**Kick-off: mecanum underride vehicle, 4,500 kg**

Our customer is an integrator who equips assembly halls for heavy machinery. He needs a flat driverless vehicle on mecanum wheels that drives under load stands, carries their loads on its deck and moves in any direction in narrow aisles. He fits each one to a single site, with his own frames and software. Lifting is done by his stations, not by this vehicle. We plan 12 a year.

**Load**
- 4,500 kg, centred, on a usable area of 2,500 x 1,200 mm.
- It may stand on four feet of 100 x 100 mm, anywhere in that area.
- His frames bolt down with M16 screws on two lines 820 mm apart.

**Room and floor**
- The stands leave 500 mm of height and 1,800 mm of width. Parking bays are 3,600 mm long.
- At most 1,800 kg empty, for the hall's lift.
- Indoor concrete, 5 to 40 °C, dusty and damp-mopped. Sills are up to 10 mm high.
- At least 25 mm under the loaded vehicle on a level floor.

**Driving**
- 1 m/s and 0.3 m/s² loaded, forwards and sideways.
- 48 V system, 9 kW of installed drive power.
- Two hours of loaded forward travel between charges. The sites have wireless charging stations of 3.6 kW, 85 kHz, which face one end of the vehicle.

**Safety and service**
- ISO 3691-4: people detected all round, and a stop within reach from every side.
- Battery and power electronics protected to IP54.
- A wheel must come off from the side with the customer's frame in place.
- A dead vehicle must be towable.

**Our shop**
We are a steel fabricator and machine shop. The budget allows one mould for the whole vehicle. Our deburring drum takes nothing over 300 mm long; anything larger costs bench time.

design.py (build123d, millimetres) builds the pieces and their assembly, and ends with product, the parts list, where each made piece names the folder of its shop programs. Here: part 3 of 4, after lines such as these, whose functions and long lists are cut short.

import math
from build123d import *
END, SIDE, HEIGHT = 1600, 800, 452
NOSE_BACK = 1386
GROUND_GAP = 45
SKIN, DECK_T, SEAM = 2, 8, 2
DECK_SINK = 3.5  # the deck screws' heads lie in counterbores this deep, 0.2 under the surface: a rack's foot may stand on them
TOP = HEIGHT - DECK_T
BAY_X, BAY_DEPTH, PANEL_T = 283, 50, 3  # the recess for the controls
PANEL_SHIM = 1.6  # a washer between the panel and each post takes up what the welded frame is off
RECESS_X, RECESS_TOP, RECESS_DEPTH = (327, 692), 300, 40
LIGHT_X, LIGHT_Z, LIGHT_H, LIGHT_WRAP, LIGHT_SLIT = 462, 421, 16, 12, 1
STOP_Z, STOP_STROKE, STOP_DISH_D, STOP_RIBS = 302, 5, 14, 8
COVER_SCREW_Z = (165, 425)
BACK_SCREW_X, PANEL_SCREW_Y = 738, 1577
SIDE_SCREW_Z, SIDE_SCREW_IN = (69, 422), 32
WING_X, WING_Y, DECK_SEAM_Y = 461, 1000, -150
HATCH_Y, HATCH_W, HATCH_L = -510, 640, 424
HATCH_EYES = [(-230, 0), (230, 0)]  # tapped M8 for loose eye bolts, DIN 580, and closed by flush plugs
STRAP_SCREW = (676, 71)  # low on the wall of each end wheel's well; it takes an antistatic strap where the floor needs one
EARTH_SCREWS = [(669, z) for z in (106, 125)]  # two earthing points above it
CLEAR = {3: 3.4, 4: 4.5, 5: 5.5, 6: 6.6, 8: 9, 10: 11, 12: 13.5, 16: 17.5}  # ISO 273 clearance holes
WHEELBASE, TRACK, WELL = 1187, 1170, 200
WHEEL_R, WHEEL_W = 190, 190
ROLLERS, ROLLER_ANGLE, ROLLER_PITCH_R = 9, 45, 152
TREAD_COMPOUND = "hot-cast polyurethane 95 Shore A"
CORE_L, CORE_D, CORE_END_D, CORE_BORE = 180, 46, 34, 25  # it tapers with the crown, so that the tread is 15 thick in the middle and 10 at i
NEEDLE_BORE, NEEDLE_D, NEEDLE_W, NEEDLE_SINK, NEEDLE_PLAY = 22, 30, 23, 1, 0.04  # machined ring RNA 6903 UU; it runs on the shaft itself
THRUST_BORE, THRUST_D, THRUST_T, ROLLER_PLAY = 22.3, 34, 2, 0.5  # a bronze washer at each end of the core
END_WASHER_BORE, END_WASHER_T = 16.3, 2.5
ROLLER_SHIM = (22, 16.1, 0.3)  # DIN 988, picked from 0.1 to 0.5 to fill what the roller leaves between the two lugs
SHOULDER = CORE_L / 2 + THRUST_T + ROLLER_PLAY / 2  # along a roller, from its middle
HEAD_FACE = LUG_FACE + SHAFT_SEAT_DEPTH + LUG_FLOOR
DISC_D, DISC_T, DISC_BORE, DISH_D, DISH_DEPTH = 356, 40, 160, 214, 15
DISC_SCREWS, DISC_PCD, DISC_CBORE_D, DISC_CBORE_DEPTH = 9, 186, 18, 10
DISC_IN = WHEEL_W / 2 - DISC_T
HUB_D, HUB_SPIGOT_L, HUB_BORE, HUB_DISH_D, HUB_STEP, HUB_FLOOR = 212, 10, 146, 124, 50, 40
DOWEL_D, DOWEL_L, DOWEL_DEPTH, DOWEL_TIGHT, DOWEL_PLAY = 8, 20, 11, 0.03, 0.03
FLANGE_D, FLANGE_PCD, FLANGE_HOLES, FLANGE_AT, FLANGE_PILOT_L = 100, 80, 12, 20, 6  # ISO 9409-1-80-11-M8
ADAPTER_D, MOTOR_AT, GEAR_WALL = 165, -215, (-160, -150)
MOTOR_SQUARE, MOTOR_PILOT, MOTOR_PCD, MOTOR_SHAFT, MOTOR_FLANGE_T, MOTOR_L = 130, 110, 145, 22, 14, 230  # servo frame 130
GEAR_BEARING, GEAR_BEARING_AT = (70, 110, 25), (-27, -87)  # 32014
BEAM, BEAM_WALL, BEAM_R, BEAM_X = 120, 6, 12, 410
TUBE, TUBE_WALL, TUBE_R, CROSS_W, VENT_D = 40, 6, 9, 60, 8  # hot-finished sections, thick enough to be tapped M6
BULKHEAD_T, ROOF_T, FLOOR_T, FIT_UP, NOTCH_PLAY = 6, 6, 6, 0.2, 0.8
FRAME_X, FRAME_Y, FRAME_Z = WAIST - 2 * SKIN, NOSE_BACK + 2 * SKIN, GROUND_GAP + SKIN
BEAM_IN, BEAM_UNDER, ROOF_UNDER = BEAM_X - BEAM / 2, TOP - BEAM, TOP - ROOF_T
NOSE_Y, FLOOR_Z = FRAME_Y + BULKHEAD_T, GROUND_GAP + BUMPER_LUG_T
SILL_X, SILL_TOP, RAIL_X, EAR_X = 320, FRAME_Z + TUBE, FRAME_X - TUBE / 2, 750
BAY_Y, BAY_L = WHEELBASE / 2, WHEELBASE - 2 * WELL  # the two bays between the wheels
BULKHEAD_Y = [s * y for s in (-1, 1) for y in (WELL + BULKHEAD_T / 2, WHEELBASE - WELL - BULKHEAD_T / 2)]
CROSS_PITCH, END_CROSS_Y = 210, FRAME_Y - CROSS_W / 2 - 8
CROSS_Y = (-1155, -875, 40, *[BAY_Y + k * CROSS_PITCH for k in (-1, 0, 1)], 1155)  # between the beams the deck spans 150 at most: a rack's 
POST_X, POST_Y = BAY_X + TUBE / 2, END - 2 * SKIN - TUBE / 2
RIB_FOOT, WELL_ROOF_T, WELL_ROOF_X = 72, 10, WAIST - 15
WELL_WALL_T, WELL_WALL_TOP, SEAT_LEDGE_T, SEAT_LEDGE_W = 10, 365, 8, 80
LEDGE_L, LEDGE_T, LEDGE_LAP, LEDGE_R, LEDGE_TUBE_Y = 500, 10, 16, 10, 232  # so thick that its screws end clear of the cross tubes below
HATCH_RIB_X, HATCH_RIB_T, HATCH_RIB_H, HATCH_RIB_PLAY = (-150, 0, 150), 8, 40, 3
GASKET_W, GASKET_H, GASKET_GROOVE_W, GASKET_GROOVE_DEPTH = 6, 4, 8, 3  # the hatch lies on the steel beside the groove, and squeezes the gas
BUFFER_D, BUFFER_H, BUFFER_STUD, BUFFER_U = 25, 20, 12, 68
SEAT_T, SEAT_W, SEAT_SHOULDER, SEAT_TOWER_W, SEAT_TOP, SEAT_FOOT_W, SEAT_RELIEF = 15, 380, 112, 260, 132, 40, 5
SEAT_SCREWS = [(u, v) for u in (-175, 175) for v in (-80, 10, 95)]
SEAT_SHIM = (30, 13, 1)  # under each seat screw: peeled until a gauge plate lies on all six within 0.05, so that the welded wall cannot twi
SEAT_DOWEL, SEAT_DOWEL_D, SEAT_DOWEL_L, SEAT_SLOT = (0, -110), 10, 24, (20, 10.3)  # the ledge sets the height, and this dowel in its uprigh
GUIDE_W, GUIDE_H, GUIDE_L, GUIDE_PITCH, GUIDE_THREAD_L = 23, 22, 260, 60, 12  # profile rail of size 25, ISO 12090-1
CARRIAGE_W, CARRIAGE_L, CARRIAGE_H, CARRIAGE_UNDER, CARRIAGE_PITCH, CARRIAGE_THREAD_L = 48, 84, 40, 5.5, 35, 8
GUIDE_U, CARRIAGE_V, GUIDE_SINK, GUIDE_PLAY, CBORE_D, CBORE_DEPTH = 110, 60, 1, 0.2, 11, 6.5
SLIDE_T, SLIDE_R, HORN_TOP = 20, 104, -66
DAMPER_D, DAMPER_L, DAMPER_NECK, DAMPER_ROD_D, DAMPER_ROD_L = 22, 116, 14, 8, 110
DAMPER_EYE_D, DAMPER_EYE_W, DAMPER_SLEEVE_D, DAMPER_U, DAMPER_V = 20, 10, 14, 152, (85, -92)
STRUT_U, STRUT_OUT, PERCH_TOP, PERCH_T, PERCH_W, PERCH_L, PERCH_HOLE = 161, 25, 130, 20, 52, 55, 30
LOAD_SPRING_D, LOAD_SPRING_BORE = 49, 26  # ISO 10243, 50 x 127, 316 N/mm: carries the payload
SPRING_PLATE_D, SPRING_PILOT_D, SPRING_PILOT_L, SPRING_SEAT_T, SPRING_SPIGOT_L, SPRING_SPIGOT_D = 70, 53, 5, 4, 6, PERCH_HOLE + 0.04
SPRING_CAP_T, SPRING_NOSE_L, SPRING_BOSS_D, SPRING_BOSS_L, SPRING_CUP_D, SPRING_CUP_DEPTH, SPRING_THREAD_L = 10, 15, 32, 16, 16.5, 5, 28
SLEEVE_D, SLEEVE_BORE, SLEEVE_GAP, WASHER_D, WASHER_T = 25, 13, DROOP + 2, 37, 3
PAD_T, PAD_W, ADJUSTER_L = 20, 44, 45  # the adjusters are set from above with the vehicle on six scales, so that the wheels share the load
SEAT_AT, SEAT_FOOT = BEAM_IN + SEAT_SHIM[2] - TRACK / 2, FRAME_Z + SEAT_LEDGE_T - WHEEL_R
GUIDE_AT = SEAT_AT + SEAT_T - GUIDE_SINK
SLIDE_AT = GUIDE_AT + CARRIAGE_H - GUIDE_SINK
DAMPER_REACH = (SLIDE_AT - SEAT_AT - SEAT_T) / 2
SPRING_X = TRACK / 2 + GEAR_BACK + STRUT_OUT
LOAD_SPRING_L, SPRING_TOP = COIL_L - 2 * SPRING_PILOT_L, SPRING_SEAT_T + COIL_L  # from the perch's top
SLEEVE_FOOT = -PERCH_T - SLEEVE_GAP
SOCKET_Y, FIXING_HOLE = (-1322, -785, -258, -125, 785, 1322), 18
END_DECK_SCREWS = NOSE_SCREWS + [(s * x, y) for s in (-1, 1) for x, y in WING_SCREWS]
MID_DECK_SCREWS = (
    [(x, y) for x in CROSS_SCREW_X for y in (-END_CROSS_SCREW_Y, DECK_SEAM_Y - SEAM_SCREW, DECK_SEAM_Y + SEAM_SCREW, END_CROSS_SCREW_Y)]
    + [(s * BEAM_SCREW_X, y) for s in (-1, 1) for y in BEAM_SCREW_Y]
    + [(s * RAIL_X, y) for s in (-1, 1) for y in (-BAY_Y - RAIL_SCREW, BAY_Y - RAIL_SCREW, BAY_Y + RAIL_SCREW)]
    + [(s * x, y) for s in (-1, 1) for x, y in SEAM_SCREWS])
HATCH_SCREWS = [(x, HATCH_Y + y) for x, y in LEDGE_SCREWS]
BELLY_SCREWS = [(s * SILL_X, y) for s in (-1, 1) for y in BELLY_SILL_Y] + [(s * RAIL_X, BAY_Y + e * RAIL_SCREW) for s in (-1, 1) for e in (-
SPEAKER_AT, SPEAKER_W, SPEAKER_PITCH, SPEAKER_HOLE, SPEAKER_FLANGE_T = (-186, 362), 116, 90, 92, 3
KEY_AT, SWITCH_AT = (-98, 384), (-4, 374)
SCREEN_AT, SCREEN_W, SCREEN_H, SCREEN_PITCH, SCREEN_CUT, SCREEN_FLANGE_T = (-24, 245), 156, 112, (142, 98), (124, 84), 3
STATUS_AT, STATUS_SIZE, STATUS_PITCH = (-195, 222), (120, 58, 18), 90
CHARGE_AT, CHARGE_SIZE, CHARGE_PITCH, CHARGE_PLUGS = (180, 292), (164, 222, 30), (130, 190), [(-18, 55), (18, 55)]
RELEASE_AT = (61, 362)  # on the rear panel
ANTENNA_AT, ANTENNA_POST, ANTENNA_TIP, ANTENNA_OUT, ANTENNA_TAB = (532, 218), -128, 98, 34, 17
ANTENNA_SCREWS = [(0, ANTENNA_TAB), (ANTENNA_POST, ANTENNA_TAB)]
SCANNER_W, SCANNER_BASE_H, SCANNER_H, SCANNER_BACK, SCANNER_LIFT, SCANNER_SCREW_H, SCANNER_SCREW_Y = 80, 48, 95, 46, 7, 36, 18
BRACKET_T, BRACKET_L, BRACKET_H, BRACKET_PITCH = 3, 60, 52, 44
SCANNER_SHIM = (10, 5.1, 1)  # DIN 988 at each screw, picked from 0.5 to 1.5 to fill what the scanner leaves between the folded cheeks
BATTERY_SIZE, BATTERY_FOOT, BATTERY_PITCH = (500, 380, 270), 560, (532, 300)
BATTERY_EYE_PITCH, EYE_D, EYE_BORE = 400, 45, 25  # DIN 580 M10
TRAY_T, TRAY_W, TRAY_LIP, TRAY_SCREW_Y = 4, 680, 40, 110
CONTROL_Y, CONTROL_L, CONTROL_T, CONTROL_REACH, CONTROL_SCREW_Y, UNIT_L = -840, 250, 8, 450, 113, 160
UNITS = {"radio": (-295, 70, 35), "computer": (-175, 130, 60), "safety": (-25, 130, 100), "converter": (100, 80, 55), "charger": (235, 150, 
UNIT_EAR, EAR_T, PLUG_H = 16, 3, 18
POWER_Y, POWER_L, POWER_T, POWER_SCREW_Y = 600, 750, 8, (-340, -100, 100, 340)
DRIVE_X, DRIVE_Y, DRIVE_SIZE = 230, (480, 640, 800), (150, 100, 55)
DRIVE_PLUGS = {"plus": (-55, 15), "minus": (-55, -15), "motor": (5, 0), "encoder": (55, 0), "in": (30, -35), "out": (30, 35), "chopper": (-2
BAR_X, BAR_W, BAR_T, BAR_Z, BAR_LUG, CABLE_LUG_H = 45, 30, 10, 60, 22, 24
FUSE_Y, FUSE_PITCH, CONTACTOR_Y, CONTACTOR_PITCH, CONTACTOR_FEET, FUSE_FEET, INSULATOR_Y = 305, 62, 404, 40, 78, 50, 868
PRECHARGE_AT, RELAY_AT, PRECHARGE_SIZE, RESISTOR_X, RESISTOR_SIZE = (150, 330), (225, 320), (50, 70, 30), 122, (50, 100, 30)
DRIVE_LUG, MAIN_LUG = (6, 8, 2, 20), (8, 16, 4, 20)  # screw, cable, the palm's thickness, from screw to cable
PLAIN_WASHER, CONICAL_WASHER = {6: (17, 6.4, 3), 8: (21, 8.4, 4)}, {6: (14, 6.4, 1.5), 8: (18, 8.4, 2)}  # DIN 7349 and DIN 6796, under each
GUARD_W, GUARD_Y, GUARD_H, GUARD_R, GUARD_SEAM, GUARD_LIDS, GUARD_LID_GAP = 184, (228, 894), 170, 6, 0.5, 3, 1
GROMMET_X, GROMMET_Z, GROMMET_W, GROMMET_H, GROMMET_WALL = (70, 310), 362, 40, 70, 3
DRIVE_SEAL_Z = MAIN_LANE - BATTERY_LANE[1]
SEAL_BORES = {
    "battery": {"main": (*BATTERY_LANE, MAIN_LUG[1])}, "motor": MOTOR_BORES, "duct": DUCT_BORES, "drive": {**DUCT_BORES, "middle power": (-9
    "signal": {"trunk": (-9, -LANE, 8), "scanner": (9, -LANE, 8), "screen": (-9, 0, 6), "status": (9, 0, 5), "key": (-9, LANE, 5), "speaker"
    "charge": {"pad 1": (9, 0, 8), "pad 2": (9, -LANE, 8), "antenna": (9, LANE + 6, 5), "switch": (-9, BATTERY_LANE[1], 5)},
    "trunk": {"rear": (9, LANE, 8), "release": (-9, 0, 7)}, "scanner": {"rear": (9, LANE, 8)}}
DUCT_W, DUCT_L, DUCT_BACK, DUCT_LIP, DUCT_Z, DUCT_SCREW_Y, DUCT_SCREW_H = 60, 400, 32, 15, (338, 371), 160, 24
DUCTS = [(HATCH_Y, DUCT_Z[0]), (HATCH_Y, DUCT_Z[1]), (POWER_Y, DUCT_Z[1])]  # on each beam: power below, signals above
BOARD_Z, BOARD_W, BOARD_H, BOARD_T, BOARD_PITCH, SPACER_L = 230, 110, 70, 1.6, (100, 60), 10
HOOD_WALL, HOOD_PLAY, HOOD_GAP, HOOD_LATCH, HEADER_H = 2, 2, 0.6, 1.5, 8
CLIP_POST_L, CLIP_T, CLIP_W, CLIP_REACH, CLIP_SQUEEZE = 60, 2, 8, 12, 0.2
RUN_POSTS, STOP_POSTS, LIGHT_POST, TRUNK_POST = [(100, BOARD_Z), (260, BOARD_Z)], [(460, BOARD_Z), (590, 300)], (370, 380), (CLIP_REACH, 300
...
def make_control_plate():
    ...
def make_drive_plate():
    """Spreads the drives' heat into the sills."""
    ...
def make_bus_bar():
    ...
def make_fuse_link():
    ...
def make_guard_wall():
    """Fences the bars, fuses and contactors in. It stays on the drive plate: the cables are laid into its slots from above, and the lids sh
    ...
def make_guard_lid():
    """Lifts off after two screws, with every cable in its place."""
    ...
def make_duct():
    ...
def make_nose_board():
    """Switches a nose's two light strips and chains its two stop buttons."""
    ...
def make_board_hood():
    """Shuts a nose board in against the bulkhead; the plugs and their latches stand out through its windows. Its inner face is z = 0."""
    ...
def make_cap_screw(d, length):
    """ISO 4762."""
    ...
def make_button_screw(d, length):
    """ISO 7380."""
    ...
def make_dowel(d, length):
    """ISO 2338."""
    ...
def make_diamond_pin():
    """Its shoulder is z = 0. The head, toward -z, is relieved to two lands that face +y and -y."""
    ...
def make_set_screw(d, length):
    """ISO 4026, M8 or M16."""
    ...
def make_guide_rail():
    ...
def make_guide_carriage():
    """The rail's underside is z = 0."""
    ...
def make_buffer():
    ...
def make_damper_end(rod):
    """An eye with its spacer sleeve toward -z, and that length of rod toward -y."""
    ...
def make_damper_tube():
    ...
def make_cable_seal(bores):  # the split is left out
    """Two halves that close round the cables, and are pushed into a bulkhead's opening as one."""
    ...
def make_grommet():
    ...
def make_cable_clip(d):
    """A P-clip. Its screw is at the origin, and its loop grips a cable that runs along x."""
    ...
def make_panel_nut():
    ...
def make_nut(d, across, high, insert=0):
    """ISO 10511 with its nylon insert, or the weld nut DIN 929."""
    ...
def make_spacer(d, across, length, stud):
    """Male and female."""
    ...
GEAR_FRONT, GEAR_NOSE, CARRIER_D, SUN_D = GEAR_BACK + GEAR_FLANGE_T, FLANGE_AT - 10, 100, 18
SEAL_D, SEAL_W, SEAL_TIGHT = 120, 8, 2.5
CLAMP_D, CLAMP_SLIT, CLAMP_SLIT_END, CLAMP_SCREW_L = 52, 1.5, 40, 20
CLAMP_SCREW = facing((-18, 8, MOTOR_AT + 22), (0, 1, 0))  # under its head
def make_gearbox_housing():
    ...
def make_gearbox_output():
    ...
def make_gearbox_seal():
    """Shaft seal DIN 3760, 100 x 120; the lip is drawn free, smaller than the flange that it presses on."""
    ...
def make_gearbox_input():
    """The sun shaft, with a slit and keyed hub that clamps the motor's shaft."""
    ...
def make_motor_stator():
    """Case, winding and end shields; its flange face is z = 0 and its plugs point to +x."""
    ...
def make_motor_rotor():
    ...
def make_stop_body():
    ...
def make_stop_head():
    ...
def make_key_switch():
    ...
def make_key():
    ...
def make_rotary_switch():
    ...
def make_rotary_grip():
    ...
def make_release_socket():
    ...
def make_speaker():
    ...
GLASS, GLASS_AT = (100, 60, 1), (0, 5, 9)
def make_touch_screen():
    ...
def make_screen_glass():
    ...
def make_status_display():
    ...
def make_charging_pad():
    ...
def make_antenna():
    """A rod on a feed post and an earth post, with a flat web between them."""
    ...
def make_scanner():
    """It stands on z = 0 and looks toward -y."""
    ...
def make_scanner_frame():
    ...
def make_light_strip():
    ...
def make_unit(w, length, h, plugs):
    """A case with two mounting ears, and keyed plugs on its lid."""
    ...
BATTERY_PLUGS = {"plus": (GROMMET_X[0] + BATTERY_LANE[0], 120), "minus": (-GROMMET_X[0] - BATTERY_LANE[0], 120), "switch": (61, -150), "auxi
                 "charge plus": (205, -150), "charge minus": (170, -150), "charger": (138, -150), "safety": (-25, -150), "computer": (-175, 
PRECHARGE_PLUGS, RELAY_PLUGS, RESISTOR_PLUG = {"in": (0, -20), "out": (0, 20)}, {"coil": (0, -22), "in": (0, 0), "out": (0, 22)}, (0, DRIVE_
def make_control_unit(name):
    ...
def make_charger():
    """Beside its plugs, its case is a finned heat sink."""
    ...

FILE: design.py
def make_battery():
    with BuildPart() as battery:
        Box(BATTERY_FOOT, BATTERY_PITCH[1] + 40, 5, align=LOW)
        Box(*BATTERY_SIZE, align=LOW)
        chamfer(battery.edges().group_by(Axis.Z)[-1], 4)
        with Locations(*[(x, y, BATTERY_SIZE[2]) for x, y in BATTERY_PLUGS.values()]):
            Box(30, 40, 28, align=LOW)
        with Locations((0, 0, BATTERY_SIZE[2])), GridLocations(BATTERY_EYE_PITCH, 0, 2, 1):  # a hoist lifts it through the hatch by two eyes
            Cylinder(EYE_BORE / 2, 8, align=LOW)
            with Locations((0, 0, EYE_D / 2 + 2)):
                Torus((EYE_D + EYE_BORE) / 4, (EYE_D - EYE_BORE) / 4, rotation=(90, 0, 0))
        with GridLocations(*BATTERY_PITCH, 2, 2):
            Hole(CLEAR[8] / 2)
    return battery.part


def make_contactor():
    with BuildPart() as contactor:
        with BuildSketch():
            SlotCenterToCenter(CONTACTOR_FEET, 14, rotation=40)
        extrude(amount=EAR_T)
        Cylinder(30, BAR_Z - 4, align=LOW)
        with Locations((-20, 0)):  # the coil's plug
            Cylinder(5, BAR_Z + 6, align=LOW)
        with GridLocations(0, CONTACTOR_PITCH, 1, 2):
            Cylinder(9, BAR_Z, align=LOW)
        with Locations((0, 0, BAR_Z)), GridLocations(0, CONTACTOR_PITCH, 1, 2):
            Hole(8 / 2, 16)
        with Locations(*ring(CONTACTOR_FEET, 2, 40)):
            Hole(CLEAR[5] / 2)
    return contactor.part


def make_fuse():
    with BuildPart() as fuse:
        Box(FUSE_FEET + 14, 20, EAR_T, align=LOW)
        Box(34, FUSE_PITCH + 24, BAR_Z, align=LOW)
        with Locations((0, 0, BAR_Z)):
            Box(22, 28, 12, align=LOW)
            with GridLocations(0, FUSE_PITCH, 1, 2):
                Hole(8 / 2, 16)
        with GridLocations(FUSE_FEET, 0, 2, 1):
            Hole(CLEAR[5] / 2)
    return fuse.part


def make_insulator():
    with BuildPart() as insulator:
        with BuildSketch():
            RegularPolygon(32 / 2, 6, major_radius=False)
        extrude(amount=BAR_Z)
        Cylinder(8 / 2, POWER_T, align=HIGH)
        with Locations((0, 0, BAR_Z)):
            Hole(8 / 2, 16)
    return insulator.part


def make_cable_lug(screw, cable, palm, reach):
    """A tubular lug, angled at 90 degrees; its barrel stands toward +y."""
    with BuildPart() as lug:
        with BuildSketch():
            with Locations((0, reach / 2)):
                SlotCenterToCenter(reach, PLAIN_WASHER[screw][0] + 1, rotation=90)
        extrude(amount=palm)
        with Locations((0, reach)):
            Cylinder(cable / 2 + 1, CABLE_LUG_H, align=LOW)
        Hole(CLEAR[screw] / 2)
    return lug.part


def make_branch_fuse():
    """A cube fuse on its holder's tab; the cable's lug stands on the cube."""
    with BuildPart() as fuse:
        add(make_cable_lug(*DRIVE_LUG))
        with Locations((0, DRIVE_LUG[3])):
            Box(20, 20, CABLE_LUG_H - 6, align=LOW)
    return fuse.part


# ================================================================ places
SIDES = (-1, 1)

OVER, UPRIGHT = Rot(180, 0, 0), Rot(90, 0, 0)
NOSES = [Rot(0, 0, 180), Rot(0, 0, 0)]  # front, rear: the same pieces, turned
AXLES = [Plane(origin=(s * TRACK / 2, y, WHEEL_R), x_dir=(0, 0, 1), z_dir=(s, 0, 0)).location for _, s, y, *_ in STATIONS]
MODULES = [Plane(origin=(s * TRACK / 2, y, WHEEL_R), x_dir=(0, s, 0), z_dir=(s, 0, 0)).location for _, s, y, *_ in STATIONS]
WHEELS = [a * Rot(0, 0, turn) for a, (*_, turn) in zip(AXLES, STATIONS)]
HANDS = [hand for *_, hand, _ in STATIONS]
ROLLER_PLACES = [w * roller_place(hand, k) for w, hand in zip(WHEELS, HANDS) for k in range(ROLLERS)]
ROLLER_MIDDLES = [r * Pos(0, 0, -ROLLER_SHIM[2] / 2) for r in ROLLER_PLACES]  # the shim lies at the +z end
SEATS, SLIDES = ([m * Pos(0, 0, z) for m in MODULES] for z in (SEAT_AT, SLIDE_AT))
WELL_WALLS = [Location((s * (BEAM_IN - WELL_WALL_T / 2), y, WHEEL_R), (0, 0, math.copysign(90, y))) * UPRIGHT for _, s, y, *_ in STATIONS]
STRUTS = [Location((s * SPRING_X, y + e * STRUT_U, PERCH_TOP), (0, 0, 90 * s)) for _, s, y, *_ in STATIONS for e in SIDES]
DAMPER_TOPS = [p * Pos(DAMPER_U, DAMPER_V[0], -DAMPER_REACH) for p in SLIDES]
DAMPER_FEET = [p * Pos(DAMPER_U, DAMPER_V[1], -DAMPER_REACH) * OVER for p in SLIDES]
MOTORS = [a * Pos(0, 0, MOTOR_AT) for a in AXLES]
ENDS = (Location(), OVER)  # the two ends of a wheel or a roller
FLANKS = [Plane(origin=(s * FRAME_X, e * BAY_Y, 0), x_dir=(0, s, 0), z_dir=(s, 0, 0)).location for e in SIDES for s in SIDES]
CORNERS = [(nose, s) for nose in NOSES for s in SIDES]
MIRRORED = Location((0, 0, 2 * LIGHT_Z), (0, 180, 0))  # a light strip, turned over for the other corner
LIGHTS = [nose * (MIRRORED if s < 0 else Location()) * Pos(0, 0, LIGHT_Z) for nose, s in CORNERS]
STOPS = [nose * facing((s * CHAMFER_FACE.origin.X, CHAMFER_FACE.origin.Y, STOP_Z), (s, 1, 0)) * Pos(0, 0, -SKIN) for nose, s in CORNERS]
RECESSES = [nose * Pos(sum(RECESS_X) * min(s, 0), 0, 0) for nose, s in CORNERS]
PANEL = Plane(origin=(0, BAY_DEPTH - END, 0), x_dir=(1, 0, 0), z_dir=(0, -1, 0)).location
RELEASE = Rot(0, 0, 180) * PANEL * Pos(*RELEASE_AT)
ANTENNA = Plane(origin=(ANTENNA_AT[0], RECESS_DEPTH + SKIN - END, ANTENNA_AT[1]), x_dir=(1, 0, 0), z_dir=(0, -1, 0)).location
PANEL_FIXINGS = [nose * facing((s * BAY_X, PANEL_SCREW_Y, z), (-s, 0, 0)) for nose, s in CORNERS for z in COVER_SCREW_Z]
SCANNERS = [nose * SCANNER_PLACE for nose in NOSES]
SCANNER_FIXINGS = [p * facing((s * SCANNER_W / 2, e * SCANNER_SCREW_Y, SCANNER_LIFT + SCANNER_SCREW_H), (s, 0, 0)) for p in SCANNERS for s in SIDES for e in SIDES]
BOARDS = [nose * Plane(origin=(0, NOSE_Y + SPACER_L, BOARD_Z), x_dir=(-1, 0, 0), z_dir=(0, 1, 0)).location for nose in NOSES]
GROMMETS = [Pos(s * GROMMET_X[0], e * (FRAME_Y + BULKHEAD_T / 2), GROMMET_Z) * UPRIGHT for e in SIDES for s in SIDES]
INNER, OUTER = GROMMET_X
SEALS = {  # x, the bulkhead's number, z
    "battery": [(s * INNER, k, z) for k, z in ((0, GROMMET_Z), (2, DRIVE_SEAL_Z)) for s in SIDES], "motor": [(s * OUTER, k, GROMMET_Z) for k in (1, 3) for s in SIDES],
    "duct": [(s * OUTER, 0, GROMMET_Z) for s in SIDES], "drive": [(s * OUTER, 2, GROMMET_Z) for s in SIDES],
    "signal": [(-INNER, 1, GROMMET_Z)], "charge": [(INNER, 1, GROMMET_Z)], "trunk": [(-INNER, 3, GROMMET_Z)], "scanner": [(INNER, 3, GROMMET_Z)]}
SEAL_PLACES = {kind: [Location((x, BULKHEAD_Y[k], z), (0, 0, 180 * (x < 0))) * UPRIGHT for x, k, z in places] for kind, places in SEALS.items()}
BULKHEADS = [Pos(0, y + BULKHEAD_T / 2, 0) * UPRIGHT for y in BULKHEAD_Y]
POST_TOPS = [nose * Plane(origin=(0, NOSE_Y + CLIP_POST_L, 0), x_dir=(0, 0, 1), z_dir=(0, 1, 0)).location for nose in NOSES]  # x is up, y across
# Each clip: its post, its layer on the post, and the way to its loop, in degrees from across toward down
CLIPS = [clip for s in SIDES for clip in (*[((s * x, z), layer, turn) for x, z in RUN_POSTS for layer, turn in enumerate((90, -90))], ((s * STOP_POSTS[0][0], STOP_POSTS[0][1]), 0, 90),
                                          *[((s * x, z), 0, 90 - 90 * s) for x, z in (STOP_POSTS[1], LIGHT_POST)])]
DUCT_PLACES = [Location((s * BEAM_IN, y, z), (0, 0, 90 - 90 * s)) * UPRIGHT for s in SIDES for y, z in DUCTS]
BATTERY = Pos(0, HATCH_Y, SILL_TOP + TRAY_T)
CONTROLS = {name: Pos(x, CONTROL_Y, SILL_TOP + CONTROL_T) for name, (x, _, _) in UNITS.items()}
BAR_UNDER, BAR_TOP = POWER_TOP + BAR_Z, POWER_TOP + BAR_Z + BAR_T
DRIVES = [Location((s * DRIVE_X, y, POWER_TOP), (0, 0, 90 - 90 * s)) for y in DRIVE_Y for s in SIDES]
RESISTORS = [d * Pos(RESISTOR_X - DRIVE_X, 0, 0) for d in DRIVES]
DRIVE_LUGS, BRANCH_FUSES = ([Pos(s * BAR_X, y, BAR_TOP) for _, y in BAR_HOLES] for s in SIDES)  # on the minus bar, on the plus bar
MAIN_LUGS = [Location((s * BAR_X, y, BAR_UNDER), (0, 0, -90 * s)) for s, y in zip(SIDES, (LINK_ENDS[1], FUSE_Y - FUSE_PITCH / 2))]
TERMINAL_JOINTS, LUG_JOINTS = [p * Pos(0, 0, MAIN_LUG[2]) for p in MAIN_LUGS], [p * Pos(0, 0, DRIVE_LUG[2]) for p in DRIVE_LUGS + BRANCH_FUSES]
BAR_JOINTS = [Pos(s * BAR_X, y, BAR_TOP) for s in SIDES for y in BAR_ENDS] + [Pos(BAR_X, y, BAR_TOP) for y in LINK_ENDS]
WASHERS_H = {d: PLAIN_WASHER[d][2] + CONICAL_WASHER[d][2] for d in (6, 8)}


def spot(place, x=0, y=0, z=0):
    return tuple((place * Pos(x, y, z)).position)


def way(place, x=0, y=0, z=1):
    return tuple(Vector(spot(place, x, y, z)) - place.position)


def lug_mouth(place, lug):
    return spot(place, 0, lug[3], CABLE_LUG_H)


def put(piece, places):
    return [place * piece for place in places]


if __name__ == "__main__":
    assembly = Compound(children=[
        # frame
        Pos(-BEAM_X, 0, TOP - BEAM / 2) * make_main_beam(-1),  # Left main beam-1
        Pos(BEAM_X, 0, TOP - BEAM / 2) * make_main_beam(1),  # Right main beam-1
        *put(make_sill(), [Pos(s * SILL_X, 0, SILL_TOP - TUBE / 2) for s in SIDES]),  # Sill
        *put(make_bulkhead(), BULKHEADS[:2] + BULKHEADS[3:]),  # Bulkhead
        BULKHEADS[2] * make_drive_bulkhead(),  # Drive bulkhead-1
        *put(make_end_bulkhead(), [n * Pos(0, NOSE_Y, 0) * UPRIGHT for n in NOSES]),  # End bulkhead
        *put(make_cross_tube(), [Pos(0, y, TOP - TUBE / 2) for y in CROSS_Y] + [Pos(0, HATCH_Y + e * LEDGE_TUBE_Y, TOP - LEDGE_T - TUBE / 2) for e in SIDES]),  # Cross tube
        Pos(0, HATCH_Y, TOP - LEDGE_T) * make_hatch_ledge(),  # Hatch ledge-1
        *put(make_end_cross_tube(), [n * Pos(0, END_CROSS_Y, TOP - TUBE / 2) for n in NOSES]),  # End cross tube
        Pos(0, DECK_SEAM_Y, TOP - TUBE / 2) * make_seam_cross_tube(),  # Seam cross tube-1
        *put(make_side_rail(), [Location((s * RAIL_X, e * BAY_Y, z), (0, 0, 90 - 90 * s)) * t for e in SIDES for s in SIDES for z, t in zip((TOP - TUBE / 2, SILL_TOP - TUBE / 2), ENDS)]),  # Side rail
        *put(make_end_well_roof(), [n * Location((0, END_WELL_Y, TOP - WELL_ROOF_T / 2), (0, 90 - 90 * s, 0)) for n, s in CORNERS]),  # End well roof
        *put(make_middle_well_roof(), [Location((0, 0, TOP - WELL_ROOF_T / 2), (0, 90 - 90 * s, 0)) for s in SIDES]),  # Middle well roof
        *put(make_end_well_wall(), WELL_WALLS[:2] + WELL_WALLS[4:]),  # End well wall
        *put(make_middle_well_wall(), WELL_WALLS[2:4]),  # Middle well wall
        *put(make_seat_ledge(), [Location((s * BEAM_IN, y, FRAME_Z), (0, 0, 90 * s)) for _, s, y, *_ in STATIONS]),  # Seat ledge
        *put(make_spring_pad(), [p * Pos(0, 0, BEAM_UNDER - PERCH_TOP) for p in STRUTS]),  # Spring pad
        *put(make_deck_socket(), [Pos(s * BEAM_X, y, TOP) for s in SIDES for y in SOCKET_Y]),  # Deck socket
        *put(make_nose_floor(), [n * Pos(0, 0, FLOOR_Z) for n in NOSES]),  # Nose floor
        *put(make_nose_rib(), [n * Pos(s * POST_X, NOSE_Y, 0) * Plane.YZ.location for n, s in CORNERS]),  # Nose rib
        *put(make_nose_post(), [n * Pos(s * POST_X, POST_Y, 0) for n, s in CORNERS]),  # Nose post
        *put(make_nose_roof(), [n * Pos(0, 0, ROOF_UNDER) for n in NOSES]),  # Nose roof
        *put(make_strip_carrier(), LIGHTS),  # Strip carrier
        # suspension
        *put(make_tube(*SEAT_SHIM), [p * Pos(u, v, -SEAT_SHIM[2]) for p in SEATS for u, v in SEAT_SCREWS]),  # Seat shim
        *put(make_seat_base(), SEATS),  # Seat base
        *put(make_dowel(SEAT_DOWEL_D, SEAT_DOWEL_L), [p * Pos(*SEAT_DOWEL, SEAT_T) * OVER for p in SEATS]),  # Seat dowel
        *put(make_cap_screw(12, 25), [p * Pos(u, v, -SEAT_SHIM[2] - WELL_WALL_T) * OVER for p in SEATS for u, v in SEAT_SCREWS]),  # Seat screw
        *put(make_guide_rail(), [m * Pos(s * GUIDE_U, 0, GUIDE_AT) for m in MODULES for s in SIDES]),  # Guide rail
        *put(make_guide_carriage(), [m * Pos(u, v, GUIDE_AT) for m in MODULES for u, v in CARRIAGES]),  # Guide carriage
        *put(make_cap_screw(6, 16), [p * Pos(u, v, CBORE_DEPTH) * OVER for p in SEATS for u, v in GUIDE_SCREWS]),  # Guide screw
        *put(make_slide_plate(), SLIDES),  # Slide plate
        *put(make_cap_screw(6, 20), [p * Pos(u, v, SLIDE_T - CBORE_DEPTH) for p in SLIDES for u, v in CARRIAGE_SCREWS]),  # Carriage screw
        *put(make_buffer(), [p * b for p in SLIDES for b in BUFFERS]),  # Buffer
        *put(make_damper_tube(), DAMPER_TOPS),  # Damper tube
        *put(make_damper_end(DAMPER_ROD_L), DAMPER_FEET),  # Damper rod
        *put(make_cap_screw(8, 35), [p * Pos(0, 0, DAMPER_EYE_W / 2) for ends in zip(DAMPER_TOPS, DAMPER_FEET) for p in ends]),  # Damper screw
        *put(make_spring_perch(), STRUTS),  # Spring perch
        *put(make_spring_seat(), STRUTS),  # Spring seat
        *put(make_coil_spring(), [p * Pos(0, 0, SPRING_SEAT_T) for p in STRUTS]),  # Coil spring
        *put(make_tube(LOAD_SPRING_D, LOAD_SPRING_BORE, LOAD_SPRING_L), [p * Pos(0, 0, SPRING_SEAT_T + SPRING_PILOT_L) for p in STRUTS]),  # Load spring
        *put(make_spring_cap(), [p * Pos(0, 0, SPRING_TOP) for p in STRUTS]),  # Spring cap
        *put(make_spring_sleeve(), [p * Pos(0, 0, SLEEVE_FOOT) for p in STRUTS]),  # Spring sleeve
        *put(make_tube(WASHER_D, 13, WASHER_T), [p * Pos(0, 0, SLEEVE_FOOT) * OVER for p in STRUTS]),  # Droop washer
        *put(make_cap_screw(12, 180), [p * Pos(0, 0, SLEEVE_FOOT - WASHER_T) * OVER for p in STRUTS]),  # Limit screw
        *put(make_set_screw(16, ADJUSTER_L), [p * Pos(0, 0, SPRING_TOP + SPRING_CAP_T + SPRING_BOSS_L - SPRING_CUP_DEPTH + ADJUSTER_L) for p in STRUTS]),  # Adjuster
        # drives
        *put(make_gearbox_housing(), AXLES),  # Gearbox housing
        *put(make_tube(GEAR_BEARING[1], GEAR_BEARING[0], GEAR_BEARING[2]), [a * Pos(0, 0, z) for a in AXLES for z in GEAR_BEARING_AT]),  # Gearbox bearing
        *put(make_gearbox_seal(), [a * Pos(0, 0, GEAR_NOSE - SEAL_W) for a in AXLES]),  # Gearbox seal
        *put(make_gearbox_output(), WHEELS),  # Gearbox output
        *put(make_gearbox_input(), AXLES),  # Gearbox input
        *put(make_cap_screw(6, CLAMP_SCREW_L), [a * CLAMP_SCREW for a in AXLES]),  # Clamp screw
        *put(make_cap_screw(10, 30), [a * Pos(x, y, GEAR_FRONT) for a in AXLES for x, y in GEAR_HOLES]),  # Gearbox screw
        *put(make_motor_stator(), MOTORS),  # Motor stator
        *put(make_motor_rotor(), MOTORS),  # Motor rotor
        *put(make_tube(100, MOTOR_SHAFT + 0.1, 35), [m * Pos(0, 0, -175) for m in MOTORS]),  # Motor brake
        *put(make_tube(60, MOTOR_SHAFT + 0.1, 25), [m * Pos(0, 0, -210) for m in MOTORS]),  # Motor encoder
        *put(make_cap_screw(8, 30), [m * Pos(x, y, -MOTOR_FLANGE_T) * OVER for m in MOTORS for x, y in MOTOR_HOLES]),  # Motor screw
        # wheels
        *put(make_hub(), WHEELS),  # Hub
        *put(make_wheel_disc(-1), [w * e for w, hand in zip(WHEELS, HANDS) for e in ENDS if hand < 0]),  # Left-hand disc
        *put(make_wheel_disc(1), [w * e for w, hand in zip(WHEELS, HANDS) for e in ENDS if hand > 0]),  # Right-hand disc
        *put(make_dowel(DOWEL_D, DOWEL_L), [w * e * Pos(*DISC_DOWEL, DISC_IN - DOWEL_L / 2) for w in WHEELS for e in ENDS]),  # Disc dowel
        *put(make_cap_screw(10, 35), [w * e * Pos(x, y, WHEEL_W / 2 - DISH_DEPTH - DISC_CBORE_DEPTH) for w in WHEELS for e in ENDS for x, y in DISC_HOLES]),  # Disc screw
        *put(make_diamond_pin(), [w * Pos(*FLANGE_DOWEL, FLANGE_AT) for w in WHEELS]),  # Flange dowel
        *put(make_cap_screw(8, 35), [w * Pos(x, y, HUB_FLOOR) for w in WHEELS for x, y in FLANGE_SCREWS]),  # Flange screw
        *put(make_hub_cap(), [w * Pos(0, 0, HUB_FLOOR) for w in WHEELS]),  # Hub cap
        *put(make_roller_core(), ROLLER_MIDDLES),  # Roller core
        *put(make_roller_tread(), ROLLER_MIDDLES),  # Roller tread
        *put(make_roller_shaft(), ROLLER_MIDDLES),  # Roller shaft
        *put(make_tube(NEEDLE_D, NEEDLE_BORE + NEEDLE_PLAY, NEEDLE_W), [r * e * Pos(0, 0, BEARING_SEAT) for r in ROLLER_MIDDLES for e in ENDS]),  # Roller bearing
        *put(make_tube(THRUST_D, THRUST_BORE, THRUST_T), [r * e * Pos(0, 0, CORE_L / 2) for r in ROLLER_MIDDLES for e in ENDS]),  # Thrust washer
        *put(make_end_washer(), [r * e * Pos(0, 0, SHOULDER) for r in ROLLER_MIDDLES for e in ENDS]),  # End washer
        *put(make_tube(*ROLLER_SHIM), [r * Pos(0, 0, SHOULDER + END_WASHER_T) for r in ROLLER_MIDDLES]),  # Roller shim
        *put(make_cap_screw(10, 30), [r * e * Pos(0, 0, HEAD_FACE) for r in ROLLER_PLACES for e in ENDS]),  # Roller screw
        # battery and controls
        *put(make_grommet(), GROMMETS),  # Grommet
        *put(make_cable_seal(SEAL_BORES["battery"]), SEAL_PLACES["battery"]),  # Battery cable seal
        *put(make_cable_seal(SEAL_BORES["motor"]), SEAL_PLACES["motor"]),  # Motor cable seal
        *put(make_cable_seal(SEAL_BORES["duct"]), SEAL_PLACES["duct"]),  # Duct cable seal
        *put(make_cable_seal(SEAL_BORES["drive"]), SEAL_PLACES["drive"]),  # Drive cable seal
        *put(make_cable_seal(SEAL_BORES["signal"]), SEAL_PLACES["signal"]),  # Signal cable seal
        *put(make_cable_seal(SEAL_BORES["charge"]), SEAL_PLACES["charge"]),  # Charge cable seal
        *put(make_cable_seal(SEAL_BORES["trunk"]), SEAL_PLACES["trunk"]),  # Trunk cable seal
        *put(make_cable_seal(SEAL_BORES["scanner"]), SEAL_PLACES["scanner"]),  # Scanner cable seal
        *put(make_duct(), DUCT_PLACES),  # Duct
        *put(make_button_screw(5, 10), [d * facing((-SKIN, DUCT_SCREW_H, e * DUCT_SCREW_Y), (-1, 0, 0)) for d in DUCT_PLACES for e in SIDES]),  # Duct screw
        Pos(0, HATCH_Y, SILL_TOP) * Plane.YZ.location * make_battery_tray(),  # Battery tray-1
        Pos(0, 0, SILL_TOP) * make_control_plate(),  # Control plate-1
        Pos(0, 0, SILL_TOP) * make_drive_plate(),  # Drive plate-1
        *put(make_cap_screw(6, 16), [Pos(x, y, SILL_TOP + t) for t, row in ((TRAY_T, TRAY_SCREWS), (CONTROL_T, CONTROL_SCREWS), (POWER_T, POWER_SCREWS)) for x, y in row]),  # Carrier screw
        BATTERY * make_battery(),  # Battery-1
        *put(make_nut(8, 14, 6.5), [BATTERY * Pos(x, y, -TRAY_T) * OVER for x, y in grid(*BATTERY_PITCH)]),  # Weld nut
        *put(make_cap_screw(8, 16), [BATTERY * Pos(x, y, 5) for x, y in grid(*BATTERY_PITCH)]),  # Battery screw
        CONTROLS["radio"] * make_control_unit("radio"),  # Radio-1
        CONTROLS["computer"] * make_control_unit("computer"),  # Computer-1
        CONTROLS["safety"] * make_control_unit("safety"),  # Safety controller-1
        CONTROLS["converter"] * make_control_unit("converter"),  # Converter-1
        CONTROLS["charger"] * make_charger(),  # Charger-1
        CONTROLS["backup"] * make_control_unit("backup"),  # Backup module-1
        *put(make_unit(*DRIVE_SIZE, DRIVE_PLUGS.values()), DRIVES),  # Servo drive
        Pos(*PRECHARGE_AT, POWER_TOP) * make_unit(*PRECHARGE_SIZE, PRECHARGE_PLUGS.values()),  # Precharge resistor-1
        Pos(*RELAY_AT, POWER_TOP) * make_unit(*PRECHARGE_SIZE, RELAY_PLUGS.values()),  # Precharge relay-1
        *put(make_unit(*RESISTOR_SIZE, [RESISTOR_PLUG]), RESISTORS),  # Braking resistor
        Pos(BAR_X, FUSE_Y, POWER_TOP) * make_fuse(),  # Main fuse-1
        *put(make_contactor(), [Pos(s * BAR_X, CONTACTOR_Y, POWER_TOP) for s in SIDES]),  # Contactor
        *put(make_cap_screw(5, 10), [Pos(x, y, z + EAR_T) for z, units in ((SILL_TOP + CONTROL_T, CONTROL_UNIT_SCREWS), (POWER_TOP, POWER_UNIT_SCREWS)) for unit in units for x, y in unit]),  # Unit screw
        *put(make_insulator(), [Pos(s * BAR_X, INSULATOR_Y, POWER_TOP) for s in SIDES]),  # Insulator
        *put(make_bus_bar(), [Pos(s * BAR_X, 0, BAR_UNDER) for s in SIDES]),  # Bus bar
        Pos(BAR_X, 0, BAR_UNDER) * make_fuse_link(),  # Fuse link-1
        *put(make_cable_lug(*MAIN_LUG), MAIN_LUGS),  # Main lug
        *put(make_tube(*PLAIN_WASHER[8]), TERMINAL_JOINTS + BAR_JOINTS),  # Bar washer
        *put(make_tube(*CONICAL_WASHER[8]), [p * Pos(0, 0, PLAIN_WASHER[8][2]) for p in TERMINAL_JOINTS + BAR_JOINTS]),  # Bar conical washer
        *put(make_cap_screw(8, 20), [p * Pos(0, 0, WASHERS_H[8]) for p in TERMINAL_JOINTS]),  # Terminal screw
        *put(make_cap_screw(8, 30), [p * Pos(0, 0, WASHERS_H[8]) for p in BAR_JOINTS]),  # Bar screw
        *put(make_cable_lug(*DRIVE_LUG), DRIVE_LUGS),  # Drive lug
        *put(make_branch_fuse(), BRANCH_FUSES),  # Branch fuse
        *put(make_tube(*PLAIN_WASHER[6]), LUG_JOINTS),  # Lug washer
        *put(make_tube(*CONICAL_WASHER[6]), [p * Pos(0, 0, PLAIN_WASHER[6][2]) for p in LUG_JOINTS]),  # Lug conical washer
        *put(make_cap_screw(6, 16), [p * Pos(0, 0, WASHERS_H[6]) for p in LUG_JOINTS]),  # Lug screw
        *put(make_spacer(6, 10, GUARD_H, POWER_T), [Pos(x, y, POWER_TOP) for x, y in GUARD_POSTS]),  # Guard post
        Pos(0, 0, POWER_TOP) * make_guard_wall(),  # Guard wall-1

        *put(make_guard_lid(), [Pos(0, y, POWER_TOP + GUARD_H) for y in GUARD_LID_Y]),  # Guard lid
        *put(make_button_screw(6, 12), [Pos(x, y, POWER_TOP + GUARD_H + SKIN) for x, y in GUARD_POSTS]),  # Guard screw
        # noses
        *put(make_spacer(3, 5.5, SPACER_L, 6), [b * Pos(x, y, z) for b in BOARDS for z in (-SPACER_L, BOARD_T) for x, y in grid(*BOARD_PITCH)]),  # Board spacer
        *put(make_nose_board(), BOARDS),  # Nose board
        *put(make_board_hood(), [b * Pos(0, 0, BOARD_T + SPACER_L) for b in BOARDS]),  # Board hood
        *put(make_cap_screw(3, 8), [b * Pos(x, y, BOARD_T + SPACER_L + HOOD_WALL) for b in BOARDS for x, y in grid(*BOARD_PITCH)]),  # Board screw
        *put(make_button_screw(6, 10), [n * facing((s * STRAP_SCREW[0], FRAME_Y, STRAP_SCREW[1]), (0, -1, 0)) for n, s in CORNERS]),  # Strap screw
        *put(make_button_screw(4, 10), [n * facing((s * x, FRAME_Y, z), (0, -1, 0)) for n, s in CORNERS for x, z in EARTH_SCREWS]),  # Earth screw
        *put(make_spacer(4, 7, CLIP_POST_L, BULKHEAD_T), [p * Pos(z, x, -CLIP_POST_L) for p in POST_TOPS for x, z in CLIP_POSTS]),  # Clip post
        *put(make_cable_clip(5), [p * Location((z, x, layer * CLIP_T), (0, 0, turn)) for p in POST_TOPS for (x, z), layer, turn in CLIPS]),  # Cable clip
        *put(make_cable_clip(8), [p * Location((TRUNK_POST[1], TRUNK_POST[0]), (0, 0, 180)) for p in POST_TOPS]),  # Trunk clip
        *put(make_button_screw(4, 8), [p * Pos(z, x, CLIP_T * (1 + ((abs(x), z) in RUN_POSTS))) for p in POST_TOPS for x, z in CLIP_POSTS]),  # Clip screw
        *put(make_scanner_bracket(), [s * UPRIGHT for s in SCANNERS]),  # Scanner bracket
        *put(make_scanner(), [s * Pos(0, 0, SCANNER_LIFT) for s in SCANNERS]),  # Scanner
        *put(make_scanner_frame(), [s * Pos(0, 0, SCANNER_LIFT) for s in SCANNERS]),  # Scanner frame
        *put(make_tube(*SCANNER_SHIM), SCANNER_FIXINGS),  # Scanner shim
        *put(make_cap_screw(5, 12), [p * Pos(0, 0, SCANNER_SHIM[2] + BRACKET_T) for p in SCANNER_FIXINGS]),  # Scanner screw
        *put(make_button_screw(6, 10), [n * Pos(x, y, FLOOR_Z + FLOOR_T + BRACKET_T) for n in NOSES for x, y in BRACKET_SCREWS]),  # Bracket screw
        *put(make_bumper(), NOSES),  # Bumper
        *put(make_bumper_lug(), [n * p * Pos(0, 0, GROUND_GAP) for n in NOSES for p in LUG_PLACES]),  # Bumper lug
        *put(make_button_screw(6, 12), [n * Pos(x, y, GROUND_GAP) * OVER for n in NOSES for x, y in BUMPER_SCREWS]),  # Bumper screw
        Pos(0, BAY_DEPTH - END, 0) * make_control_panel(),  # Control panel-1
        Rot(0, 0, 180) * Pos(0, BAY_DEPTH - END, 0) * make_end_panel(),  # End panel-1
        RELEASE * make_release_socket(),  # Release socket-1
        *put(make_tube(12, 6.4, PANEL_SHIM), PANEL_FIXINGS),  # Panel washer
        *put(make_button_screw(6, 12), [p * Pos(0, 0, PANEL_SHIM + PANEL_T) for p in PANEL_FIXINGS]),  # Panel screw
        PANEL * Pos(*SPEAKER_AT) * make_speaker(),  # Speaker-1
        PANEL * Pos(*SPEAKER_AT, SPEAKER_FLANGE_T) * make_grille(),  # Grille-1
        PANEL * Pos(*SCREEN_AT) * make_touch_screen(),  # Touch screen-1
        PANEL * Pos(*SCREEN_AT) * Pos(*GLASS_AT) * make_screen_glass(),  # Screen glass-1
        PANEL * Pos(*STATUS_AT) * make_status_display(),  # Status display-1
        PANEL * Pos(*CHARGE_AT) * make_charging_pad(),  # Charging pad-1
        PANEL * Pos(*KEY_AT) * make_key_switch(),  # Key switch-1
        PANEL * Pos(*KEY_AT) * make_key(),  # Key-1
        PANEL * Pos(*SWITCH_AT) * make_rotary_switch(),  # Rotary switch-1
        PANEL * Pos(*SWITCH_AT) * make_rotary_grip(),  # Rotary grip-1
        *put(make_button_screw(4, 10), [PANEL * Pos(x, y, -PANEL_T) * OVER for x, y in STATUS_SCREWS + CHARGE_SCREWS]),  # Device screw
        *put(make_button_screw(4, 16), [PANEL * Pos(x, y, SPEAKER_FLANGE_T + SKIN) for x, y in SPEAKER_SCREWS]),  # Speaker screw
        *put(make_button_screw(4, 12), [PANEL * Pos(x, y, SCREEN_FLANGE_T) for x, y in SCREEN_SCREWS]),  # Screen screw
        *put(make_button_screw(4, 12), [ANTENNA * Pos(x, y, 3) for x, y in ANTENNA_SCREWS]),  # Antenna screw
        *put(make_nut(4, 7, 3.2, insert=1.8), [PANEL * Pos(x, y, -PANEL_T) * OVER for x, y in SPEAKER_SCREWS + SCREEN_SCREWS] + [ANTENNA * Pos(x, y, -SKIN) * OVER for x, y in ANTENNA_SCREWS]),  # Lock nut
        *put(make_corner_cover(-1), NOSES),  # Left corner cover
        *put(make_corner_cover(1), NOSES),  # Right corner cover
        RECESSES[0] * make_antenna_recess(),  # Antenna recess-1
        *put(make_recess(), RECESSES[1:]),  # Recess
        ANTENNA * make_antenna(),  # Antenna-1
        *put(make_light_strip(), LIGHTS),  # Light strip
        *put(make_diffuser(), LIGHTS),  # Diffuser
        *put(make_stop_body(), STOPS),  # Stop button
        *put(make_stop_head(), STOPS),  # Stop head
        *put(make_panel_nut(), [p * Pos(0, 0, -SKIN) for p in STOPS] + [p * Pos(0, 0, -PANEL_T) for p in (PANEL * Pos(*KEY_AT), PANEL * Pos(*SWITCH_AT), RELEASE)]),  # Panel nut
        *put(make_corner_trim(-1), NOSES),  # Left corner trim
        *put(make_corner_trim(1), NOSES),  # Right corner trim
        *put(make_button_screw(6, 12), [n * facing((s * x, y, z), (0, e, 0)) for n, s in CORNERS for x, y, e in ((POST_X, END, 1), (BACK_SCREW_X, NOSE_BACK + SKIN, -1)) for z in COVER_SCREW_Z]),  # Cover screw
        # belly, sides and deck
        *put(make_belly_plate(), [n * Pos(0, 0, GROUND_GAP) for n in NOSES]),  # Belly plate
        *put(make_button_screw(6, 10), [n * Pos(x, y, GROUND_GAP) * OVER for n in NOSES for x, y in BELLY_SCREWS]),  # Belly screw
        *put(make_side_panel(), FLANKS),  # Side panel
        *put(make_side_band(), [f * p for f in FLANKS for p in (Pos(0, TOP, SKIN), Location((0, FRAME_Z, SKIN), (0, 0, 180)))]),  # Side band
        *put(make_button_screw(6, 12), [f * Pos(s * (BAY_L / 2 - SIDE_SCREW_IN), z, 2 * SKIN) for f in FLANKS for s in SIDES for z in SIDE_SCREW_Z]),  # Side screw
        *put(make_end_deck(), [n * Pos(0, 0, TOP) for n in NOSES]),  # End deck
        Pos(0, 0, TOP) * make_front_deck(),  # Front deck-1
        Pos(0, 0, TOP) * make_rear_deck(),  # Rear deck-1
        *put(make_button_screw(6, 12), [Pos(x, y, HEIGHT - DECK_SINK) for x, y in HATCH_SCREWS]),  # Ledge screw
        *put(make_button_screw(6, 12), [n * Pos(x, y, HEIGHT - DECK_SINK) for n in NOSES for x, y in END_DECK_SCREWS] + [Pos(x, y, HEIGHT - DECK_SINK) for x, y in MID_DECK_SCREWS]),  # Deck screw
        Pos(0, HATCH_Y, TOP - GASKET_GROOVE_DEPTH) * make_hatch_gasket(),  # Hatch gasket-1
        Pos(0, HATCH_Y, TOP) * make_hatch(),  # Hatch-1
        *put(make_hatch_rib(), [Pos(x, HATCH_Y, TOP) * Plane.YZ.location for x in HATCH_RIB_X]),  # Hatch rib
        *put(make_set_screw(8, DECK_T), [Pos(x, HATCH_Y + y, HEIGHT) for x, y in HATCH_EYES]),  # Hatch plug
    ])

    # ============================================================ pieces
    GREY, RED, BLACK = "#2c343d paint", "#d5162e paint", "#14161b anodised aluminium"
    S355, S235, DC01 = "structural steel S355", "mild steel S235", "steel DC01"

    def thread(d, pitch, start, end, male=False):
        return {"male": male, "d": d, "pitch": pitch, "from": start, "to": end}

    def made(material, finish, *names):
        return {name: {"folder": name.lower().replace(" ", "_").replace("-", "_"), "material": material, "finish": finish} for name in names}

    def bought(name, finish, grams, **more):
        return {"bought": name, "finish": finish, "grams": grams, **more}

    def standard(name, finish, *names):
        return {piece: {"bought": name, "finish": finish} for piece in names}

    GEARBOX = "planetary gearbox 50:1, flange output ISO 9409-1-80-11-M8, 450 N m, 20 kN radial, 3 kN m tilting"
    MOTOR = "servo motor 48 V 1500 W 3000 rpm, frame 130, IP65, with 24 V spring brake of 10 N m and 1024-line sin/cos safety encoder, PL d"
    GUIDE = "profile rail guide 25 x 260, tapped from below, with two sealed carriages of 36 kN static"
    DAMPER = "hydraulic damper 22 x 50 stroke, 800 N, with sleeved eyes for M8"
    SCANNER, SCREEN = "safety laser scanner 270 deg, 24 V 6 W", "touch screen 4.3 inch, 24 V 5 W"
    STOP, KEY, SWITCH = "emergency stop button 22 mm, 2 NC, M12 plug", "key switch 22 mm, M12 plug", "rotary switch 22 mm, M12 plug"
    BARREL = [thread(22, 1.5, (0, 0, 0), (0, 0, -30), male=True)]
    pieces = {
        **made(S355, GREY, "Left main beam", "Right main beam", "Sill", "Bulkhead", "Drive bulkhead", "End bulkhead", "Cross tube", "End cross tube", "Seam cross tube", "Side rail",
               "End well roof", "Middle well roof", "End well wall", "Middle well wall", "Seat ledge", "Spring pad", "Deck socket", "Nose floor", "Nose rib", "Nose post", "Nose roof",
               "Seat base", "Slide plate", "Spring perch", "End deck", "Front deck", "Rear deck", "Hatch", "Hatch rib", "Hatch ledge", "Side panel"),
        **made(DC01, GREY, "Belly plate", "Left corner cover", "Right corner cover", "Recess", "Antenna recess", "Control panel", "End panel", "Grille", "Scanner bracket", "Strip carrier"),
        **made(DC01, RED, "Side band", "Left corner trim", "Right corner trim"),
        **made(S355, RED, "Bumper", "Bumper lug"),
        **made(S235, "zinc steel", "Battery tray"),
        **made("steel C45", "zinc steel", "Spring seat", "Spring cap", "Spring sleeve"),
        **made(DC01, "zinc steel", "Duct"),
        **made("aluminium 7075-T6", BLACK, "Hub", "Left-hand disc", "Right-hand disc"),
        **made("acetal (POM)", "#30363f plastic", "Hub cap"),
        **made("steel C45", "steel", "Roller core"),
        **made("hardened shaft steel", "steel", "Roller shaft"),
        **made("stainless spring steel 301", "stainless steel", "End washer"),
        "Roller tread": {"folder": "roller_tread", "material": "rubber", "compound": TREAD_COMPOUND, "finish": "#c4733a rubber"},
        **made("spring steel", "#1f4f9a paint", "Coil spring"),
        **made("acrylic", "#fbf3ff plastic", "Diffuser"),
        **made("aluminium 5052-H32", "aluminium", "Drive plate", "Control plate"),
        **made("copper", "tin", "Bus bar", "Fuse link"),
        **made("PC V0", "clear", "Guard wall", "Guard lid"),
        **made("PETG", "black plastic", "Board hood"),
        **made("FR4", "green plastic", "Nose board"),
        **standard("ISO7380 M6x10", "stainless steel", "Belly screw", "Bracket screw", "Strap screw"),
        **standard("ISO7380 M6x12", "stainless steel", "Deck screw", "Ledge screw", "Side screw", "Cover screw", "Bumper screw", "Panel screw", "Guard screw"),
        **standard("ISO7380 M5x10", "stainless steel", "Duct screw"),
        **standard("ISO4762 M5x12", "stainless steel", "Scanner screw"),
        **standard("ISO7380 M4x8", "stainless steel", "Clip screw"),
        **standard("ISO7380 M4x10", "stainless steel", "Device screw"),
        **standard("ISO7380 M4x10", "blackened steel", "Earth screw"),
        **standard("ISO7380 M4x12", "stainless steel", "Screen screw", "Antenna screw"),
        **standard("ISO7380 M4x16", "stainless steel", "Speaker screw"),
        **standard("ISO10511 M4", "stainless steel", "Lock nut"),
        **standard("ISO7089 M6", "stainless steel", "Panel washer"),
        **standard("ISO4762 M3x8", "zinc steel", "Board screw"),
        **standard("ISO4762 M5x10", "zinc steel", "Unit screw"),
        **standard("ISO4762 M6x16", "zinc steel", "Carrier screw", "Lug screw"),
        **standard("ISO4762 M6x16", "blackened steel", "Guide screw"),
        **standard("ISO4762 M6x20", "blackened steel", "Carriage screw"),
        **standard("ISO4762 M8x16", "zinc steel", "Battery screw"),
        **standard("ISO4762 M8x20", "zinc steel", "Terminal screw"),
        **standard("ISO4762 M8x30", "zinc steel", "Bar screw"),
        **standard("ISO4762 M8x30", "blackened steel", "Motor screw"),
        **standard("ISO4762 M8x35", "blackened steel", "Flange screw", "Damper screw"),
        **standard("ISO4762 M10x30", "blackened steel", "Roller screw", "Gearbox screw"),
        **standard("ISO4762 M10x35", "blackened steel", "Disc screw"),
        **standard("ISO4762 M12x180", "blackened steel", "Limit screw"),
        **standard("ISO4762 M12x25", "blackened steel", "Seat screw"),
        **standard("ISO4026 M16x45", "blackened steel", "Adjuster"),
        **standard("ISO4026 M8x8", "stainless steel", "Hatch plug"),
        **standard("ISO2338 8x20", "steel", "Disc dowel"),
        **standard("ISO2338 10x24", "steel", "Seat dowel"),
        "Flange dowel": bought("shouldered diamond locating pin, hardened, head 7.97 x 9.8, shank 6 m6 x 10", "steel", 5, material="steel"),
        "Weld nut": bought("weld nut DIN 929 M8", "zinc steel", 6, material="steel", threads=[thread(8, 1.25, (0, 0, 0), (0, 0, 6.5))]),
        "Droop washer": bought("washer ISO 7093 M12, 13x37x3", "zinc steel", 22, material="steel"),
        "Guide rail": bought(GUIDE, "steel", 830, material="steel", threads=[thread(6, 1, (u, v, 0), (u, v, GUIDE_THREAD_L)) for u, v in GUIDE_HOLES]),
        "Guide carriage": bought(GUIDE, "steel", 510, material="steel", threads=[thread(6, 1, (u, v, CARRIAGE_H), (u, v, CARRIAGE_H - CARRIAGE_THREAD_L)) for u, v in grid(CARRIAGE_PITCH, CARRIAGE_PITCH)]),
        "Buffer": bought("cellular polyurethane buffer 25 x 20 on a steel plate with stud M6", "#d9b45a rubber", 18, material="rubber", threads=[thread(6, 1, (0, 0, 0), (0, 0, -BUFFER_STUD), male=True)]),
        "Damper tube": bought(DAMPER, "black paint", 180, material="steel"),
        "Damper rod": bought(DAMPER, "chrome", 70, material="steel"),
        "Load spring": bought("die spring ISO 10243, extra heavy, 50 x 127 free, 316 N/mm", "#e0b81e paint", 950, material="spring steel"),
        "Roller bearing": bought("machined ring needle roller bearing RNA 6903 UU, 22x30x23, sealed and greased, 30 kN static", "steel", 42, material="steel"),
        "Thrust washer": bought("oiled sintered bronze thrust washer 22x34x2", "bronze", 7, material="sintered bronze"),
        "Roller shim": bought("shim ring DIN 988, 16x22x0.3", "steel", 0.4, material="steel"),
        "Scanner shim": bought("shim ring DIN 988, 5x10x1", "stainless steel", 0.5, material="stainless steel 304"),
        "Seat shim": bought("laminated shim ring 13x30x1, peels in layers of 0.05", "stainless steel", 4.5, material="stainless steel 304"),
        "Gearbox housing": bought(GEARBOX, "black paint", 9500, material="steel", threads=[thread(8, 1.25, (x, y, MOTOR_AT), (x, y, MOTOR_AT + 20)) for x, y in MOTOR_HOLES]),
        "Gearbox output": bought(GEARBOX, "steel", 6500, material="steel", threads=[thread(8, 1.25, (x, y, FLANGE_AT), (x, y, FLANGE_AT - 18)) for x, y in FLANGE_SCREWS]),
        "Gearbox input": bought(GEARBOX, "steel", 550, material="steel", threads=[thread(6, 1, spot(CLAMP_SCREW, z=-9), spot(CLAMP_SCREW, z=-24))]),
        "Clamp screw": bought(GEARBOX, "blackened steel", 7, material="steel", threads=[thread(6, 1, (0, 0, 0), (0, 0, -CLAMP_SCREW_L), male=True)]),
        "Gearbox bearing": bought(GEARBOX, "steel", 840, material="steel"),
        "Gearbox seal": bought(GEARBOX, "black rubber", 50, material="rubber NBR"),
        "Motor stator": bought(MOTOR, "black paint", 6000, material="aluminium"),
        "Motor rotor": bought(MOTOR, "steel", 2600, material="steel"),
        "Motor brake": bought(MOTOR, "steel", 1400, material="steel"),
        "Motor encoder": bought(MOTOR, "black plastic", 120, material="plastic"),
        "Battery": bought("LiFePO4 battery 51.2 V 200 Ah, 450 A peak, with BMS protection, shunt, thermistors, CAN, cut-off warning and charge-enable contacts, remote on/off, "
                          "fused auxiliary and charge outlets and two lifting eyes", "#27496d paint", 88000, material="steel"),
        "Servo drive": bought("servo drive 48 V 40 A, 75 A peak, EtherCAT with FSoE: safe speed and direction, SS1, STO, SBC; chopper; brake output with release input", "#4a4f57 paint", 1100, material="aluminium"),
        "Computer": bought("vehicle computer 24 V 30 W, fanless, with CAN", "aluminium", 1500, material="aluminium"),
        "Safety controller": bought("two-channel safety controller 24 V 10 W, FSoE master, with fused 24 V outlets", "#e8c21a plastic", 1100, material="plastic"),
        "Radio": bought("WLAN client 24 V 5 W", "#8d939b paint", 400, material="aluminium"),
        "Converter": bought("DC/DC converter 48 V to 24 V 480 W", "aluminium", 1000, material="aluminium"),
        "Backup module": bought("capacitor backup module 24 V 20 A, 6 kJ", "aluminium", 1900, material="aluminium"),
        "Charger": bought("inductive charging rectifier 58 V 60 A, with CAN, enable input and heat sink", "#4a4f57 paint", 3600, material="aluminium"),
        "Charging pad": bought("inductive charging receiver coil 3.6 kW, 85 kHz, with two litz leads of 16 mm2", "#39434e plastic", 2400, material="plastic", threads=[thread(4, 0.7, (x, y, 0), (x, y, 10)) for x, y in grid(*CHARGE_PITCH)]),
        "Precharge resistor": bought("wire-wound resistor 22 ohm 100 W in an aluminium case", "#b08d3c paint", 200, material="aluminium"),
        "Precharge relay": bought("DC relay 80 V 20 A, coil 24 V, in a case with its 2 A slow fuse", "black plastic", 120, material="plastic"),
        "Braking resistor": bought("braking resistor 1.5 ohm 150 W, 2.4 kW for 1 s, with thermal cut-out", "aluminium", 330, material="aluminium"),
        "Main fuse": bought("fuse 300 A 80 V in holder", "black plastic", 300, material="plastic", threads=[thread(8, 1.25, (0, s * FUSE_PITCH / 2, BAR_Z), (0, s * FUSE_PITCH / 2, BAR_Z - 16)) for s in SIDES]),
        "Contactor": bought("DC contactor 500 A, coil 24 V, with mirror contact", "black plastic", 450, material="plastic", threads=[thread(8, 1.25, (0, s * CONTACTOR_PITCH / 2, BAR_Z), (0, s * CONTACTOR_PITCH / 2, BAR_Z - 16)) for s in SIDES]),
        "Insulator": bought("stand-off insulator M8 x 60", "#9a2b1e plastic", 120, material="plastic", threads=[thread(8, 1.25, (0, 0, 0), (0, 0, -POWER_T), male=True), thread(8, 1.25, (0, 0, BAR_Z), (0, 0, BAR_Z - 16))]),
        "Main lug": bought("angled cable lug 70 mm2, M8, with insulating boot", "tin", 45, material="copper"),
        "Drive lug": bought("angled cable lug 16 mm2, M6", "tin", 10, material="copper"),
        "Branch fuse": bought("terminal fuse 80 A 80 V, with holder M6 and lug for 16 mm2", "black plastic", 45, material="copper"),
        "Bar washer": bought("washer DIN 7349 M8, 8.4x21x4", "zinc steel", 9, material="steel"),
        "Lug washer": bought("washer DIN 7349 M6, 6.4x17x3", "zinc steel", 4.5, material="steel"),
        "Bar conical washer": bought("conical spring washer DIN 6796 M8, 8.4x18x2, 2.6 high free, tightened flat", "zinc steel", 3, material="spring steel"),
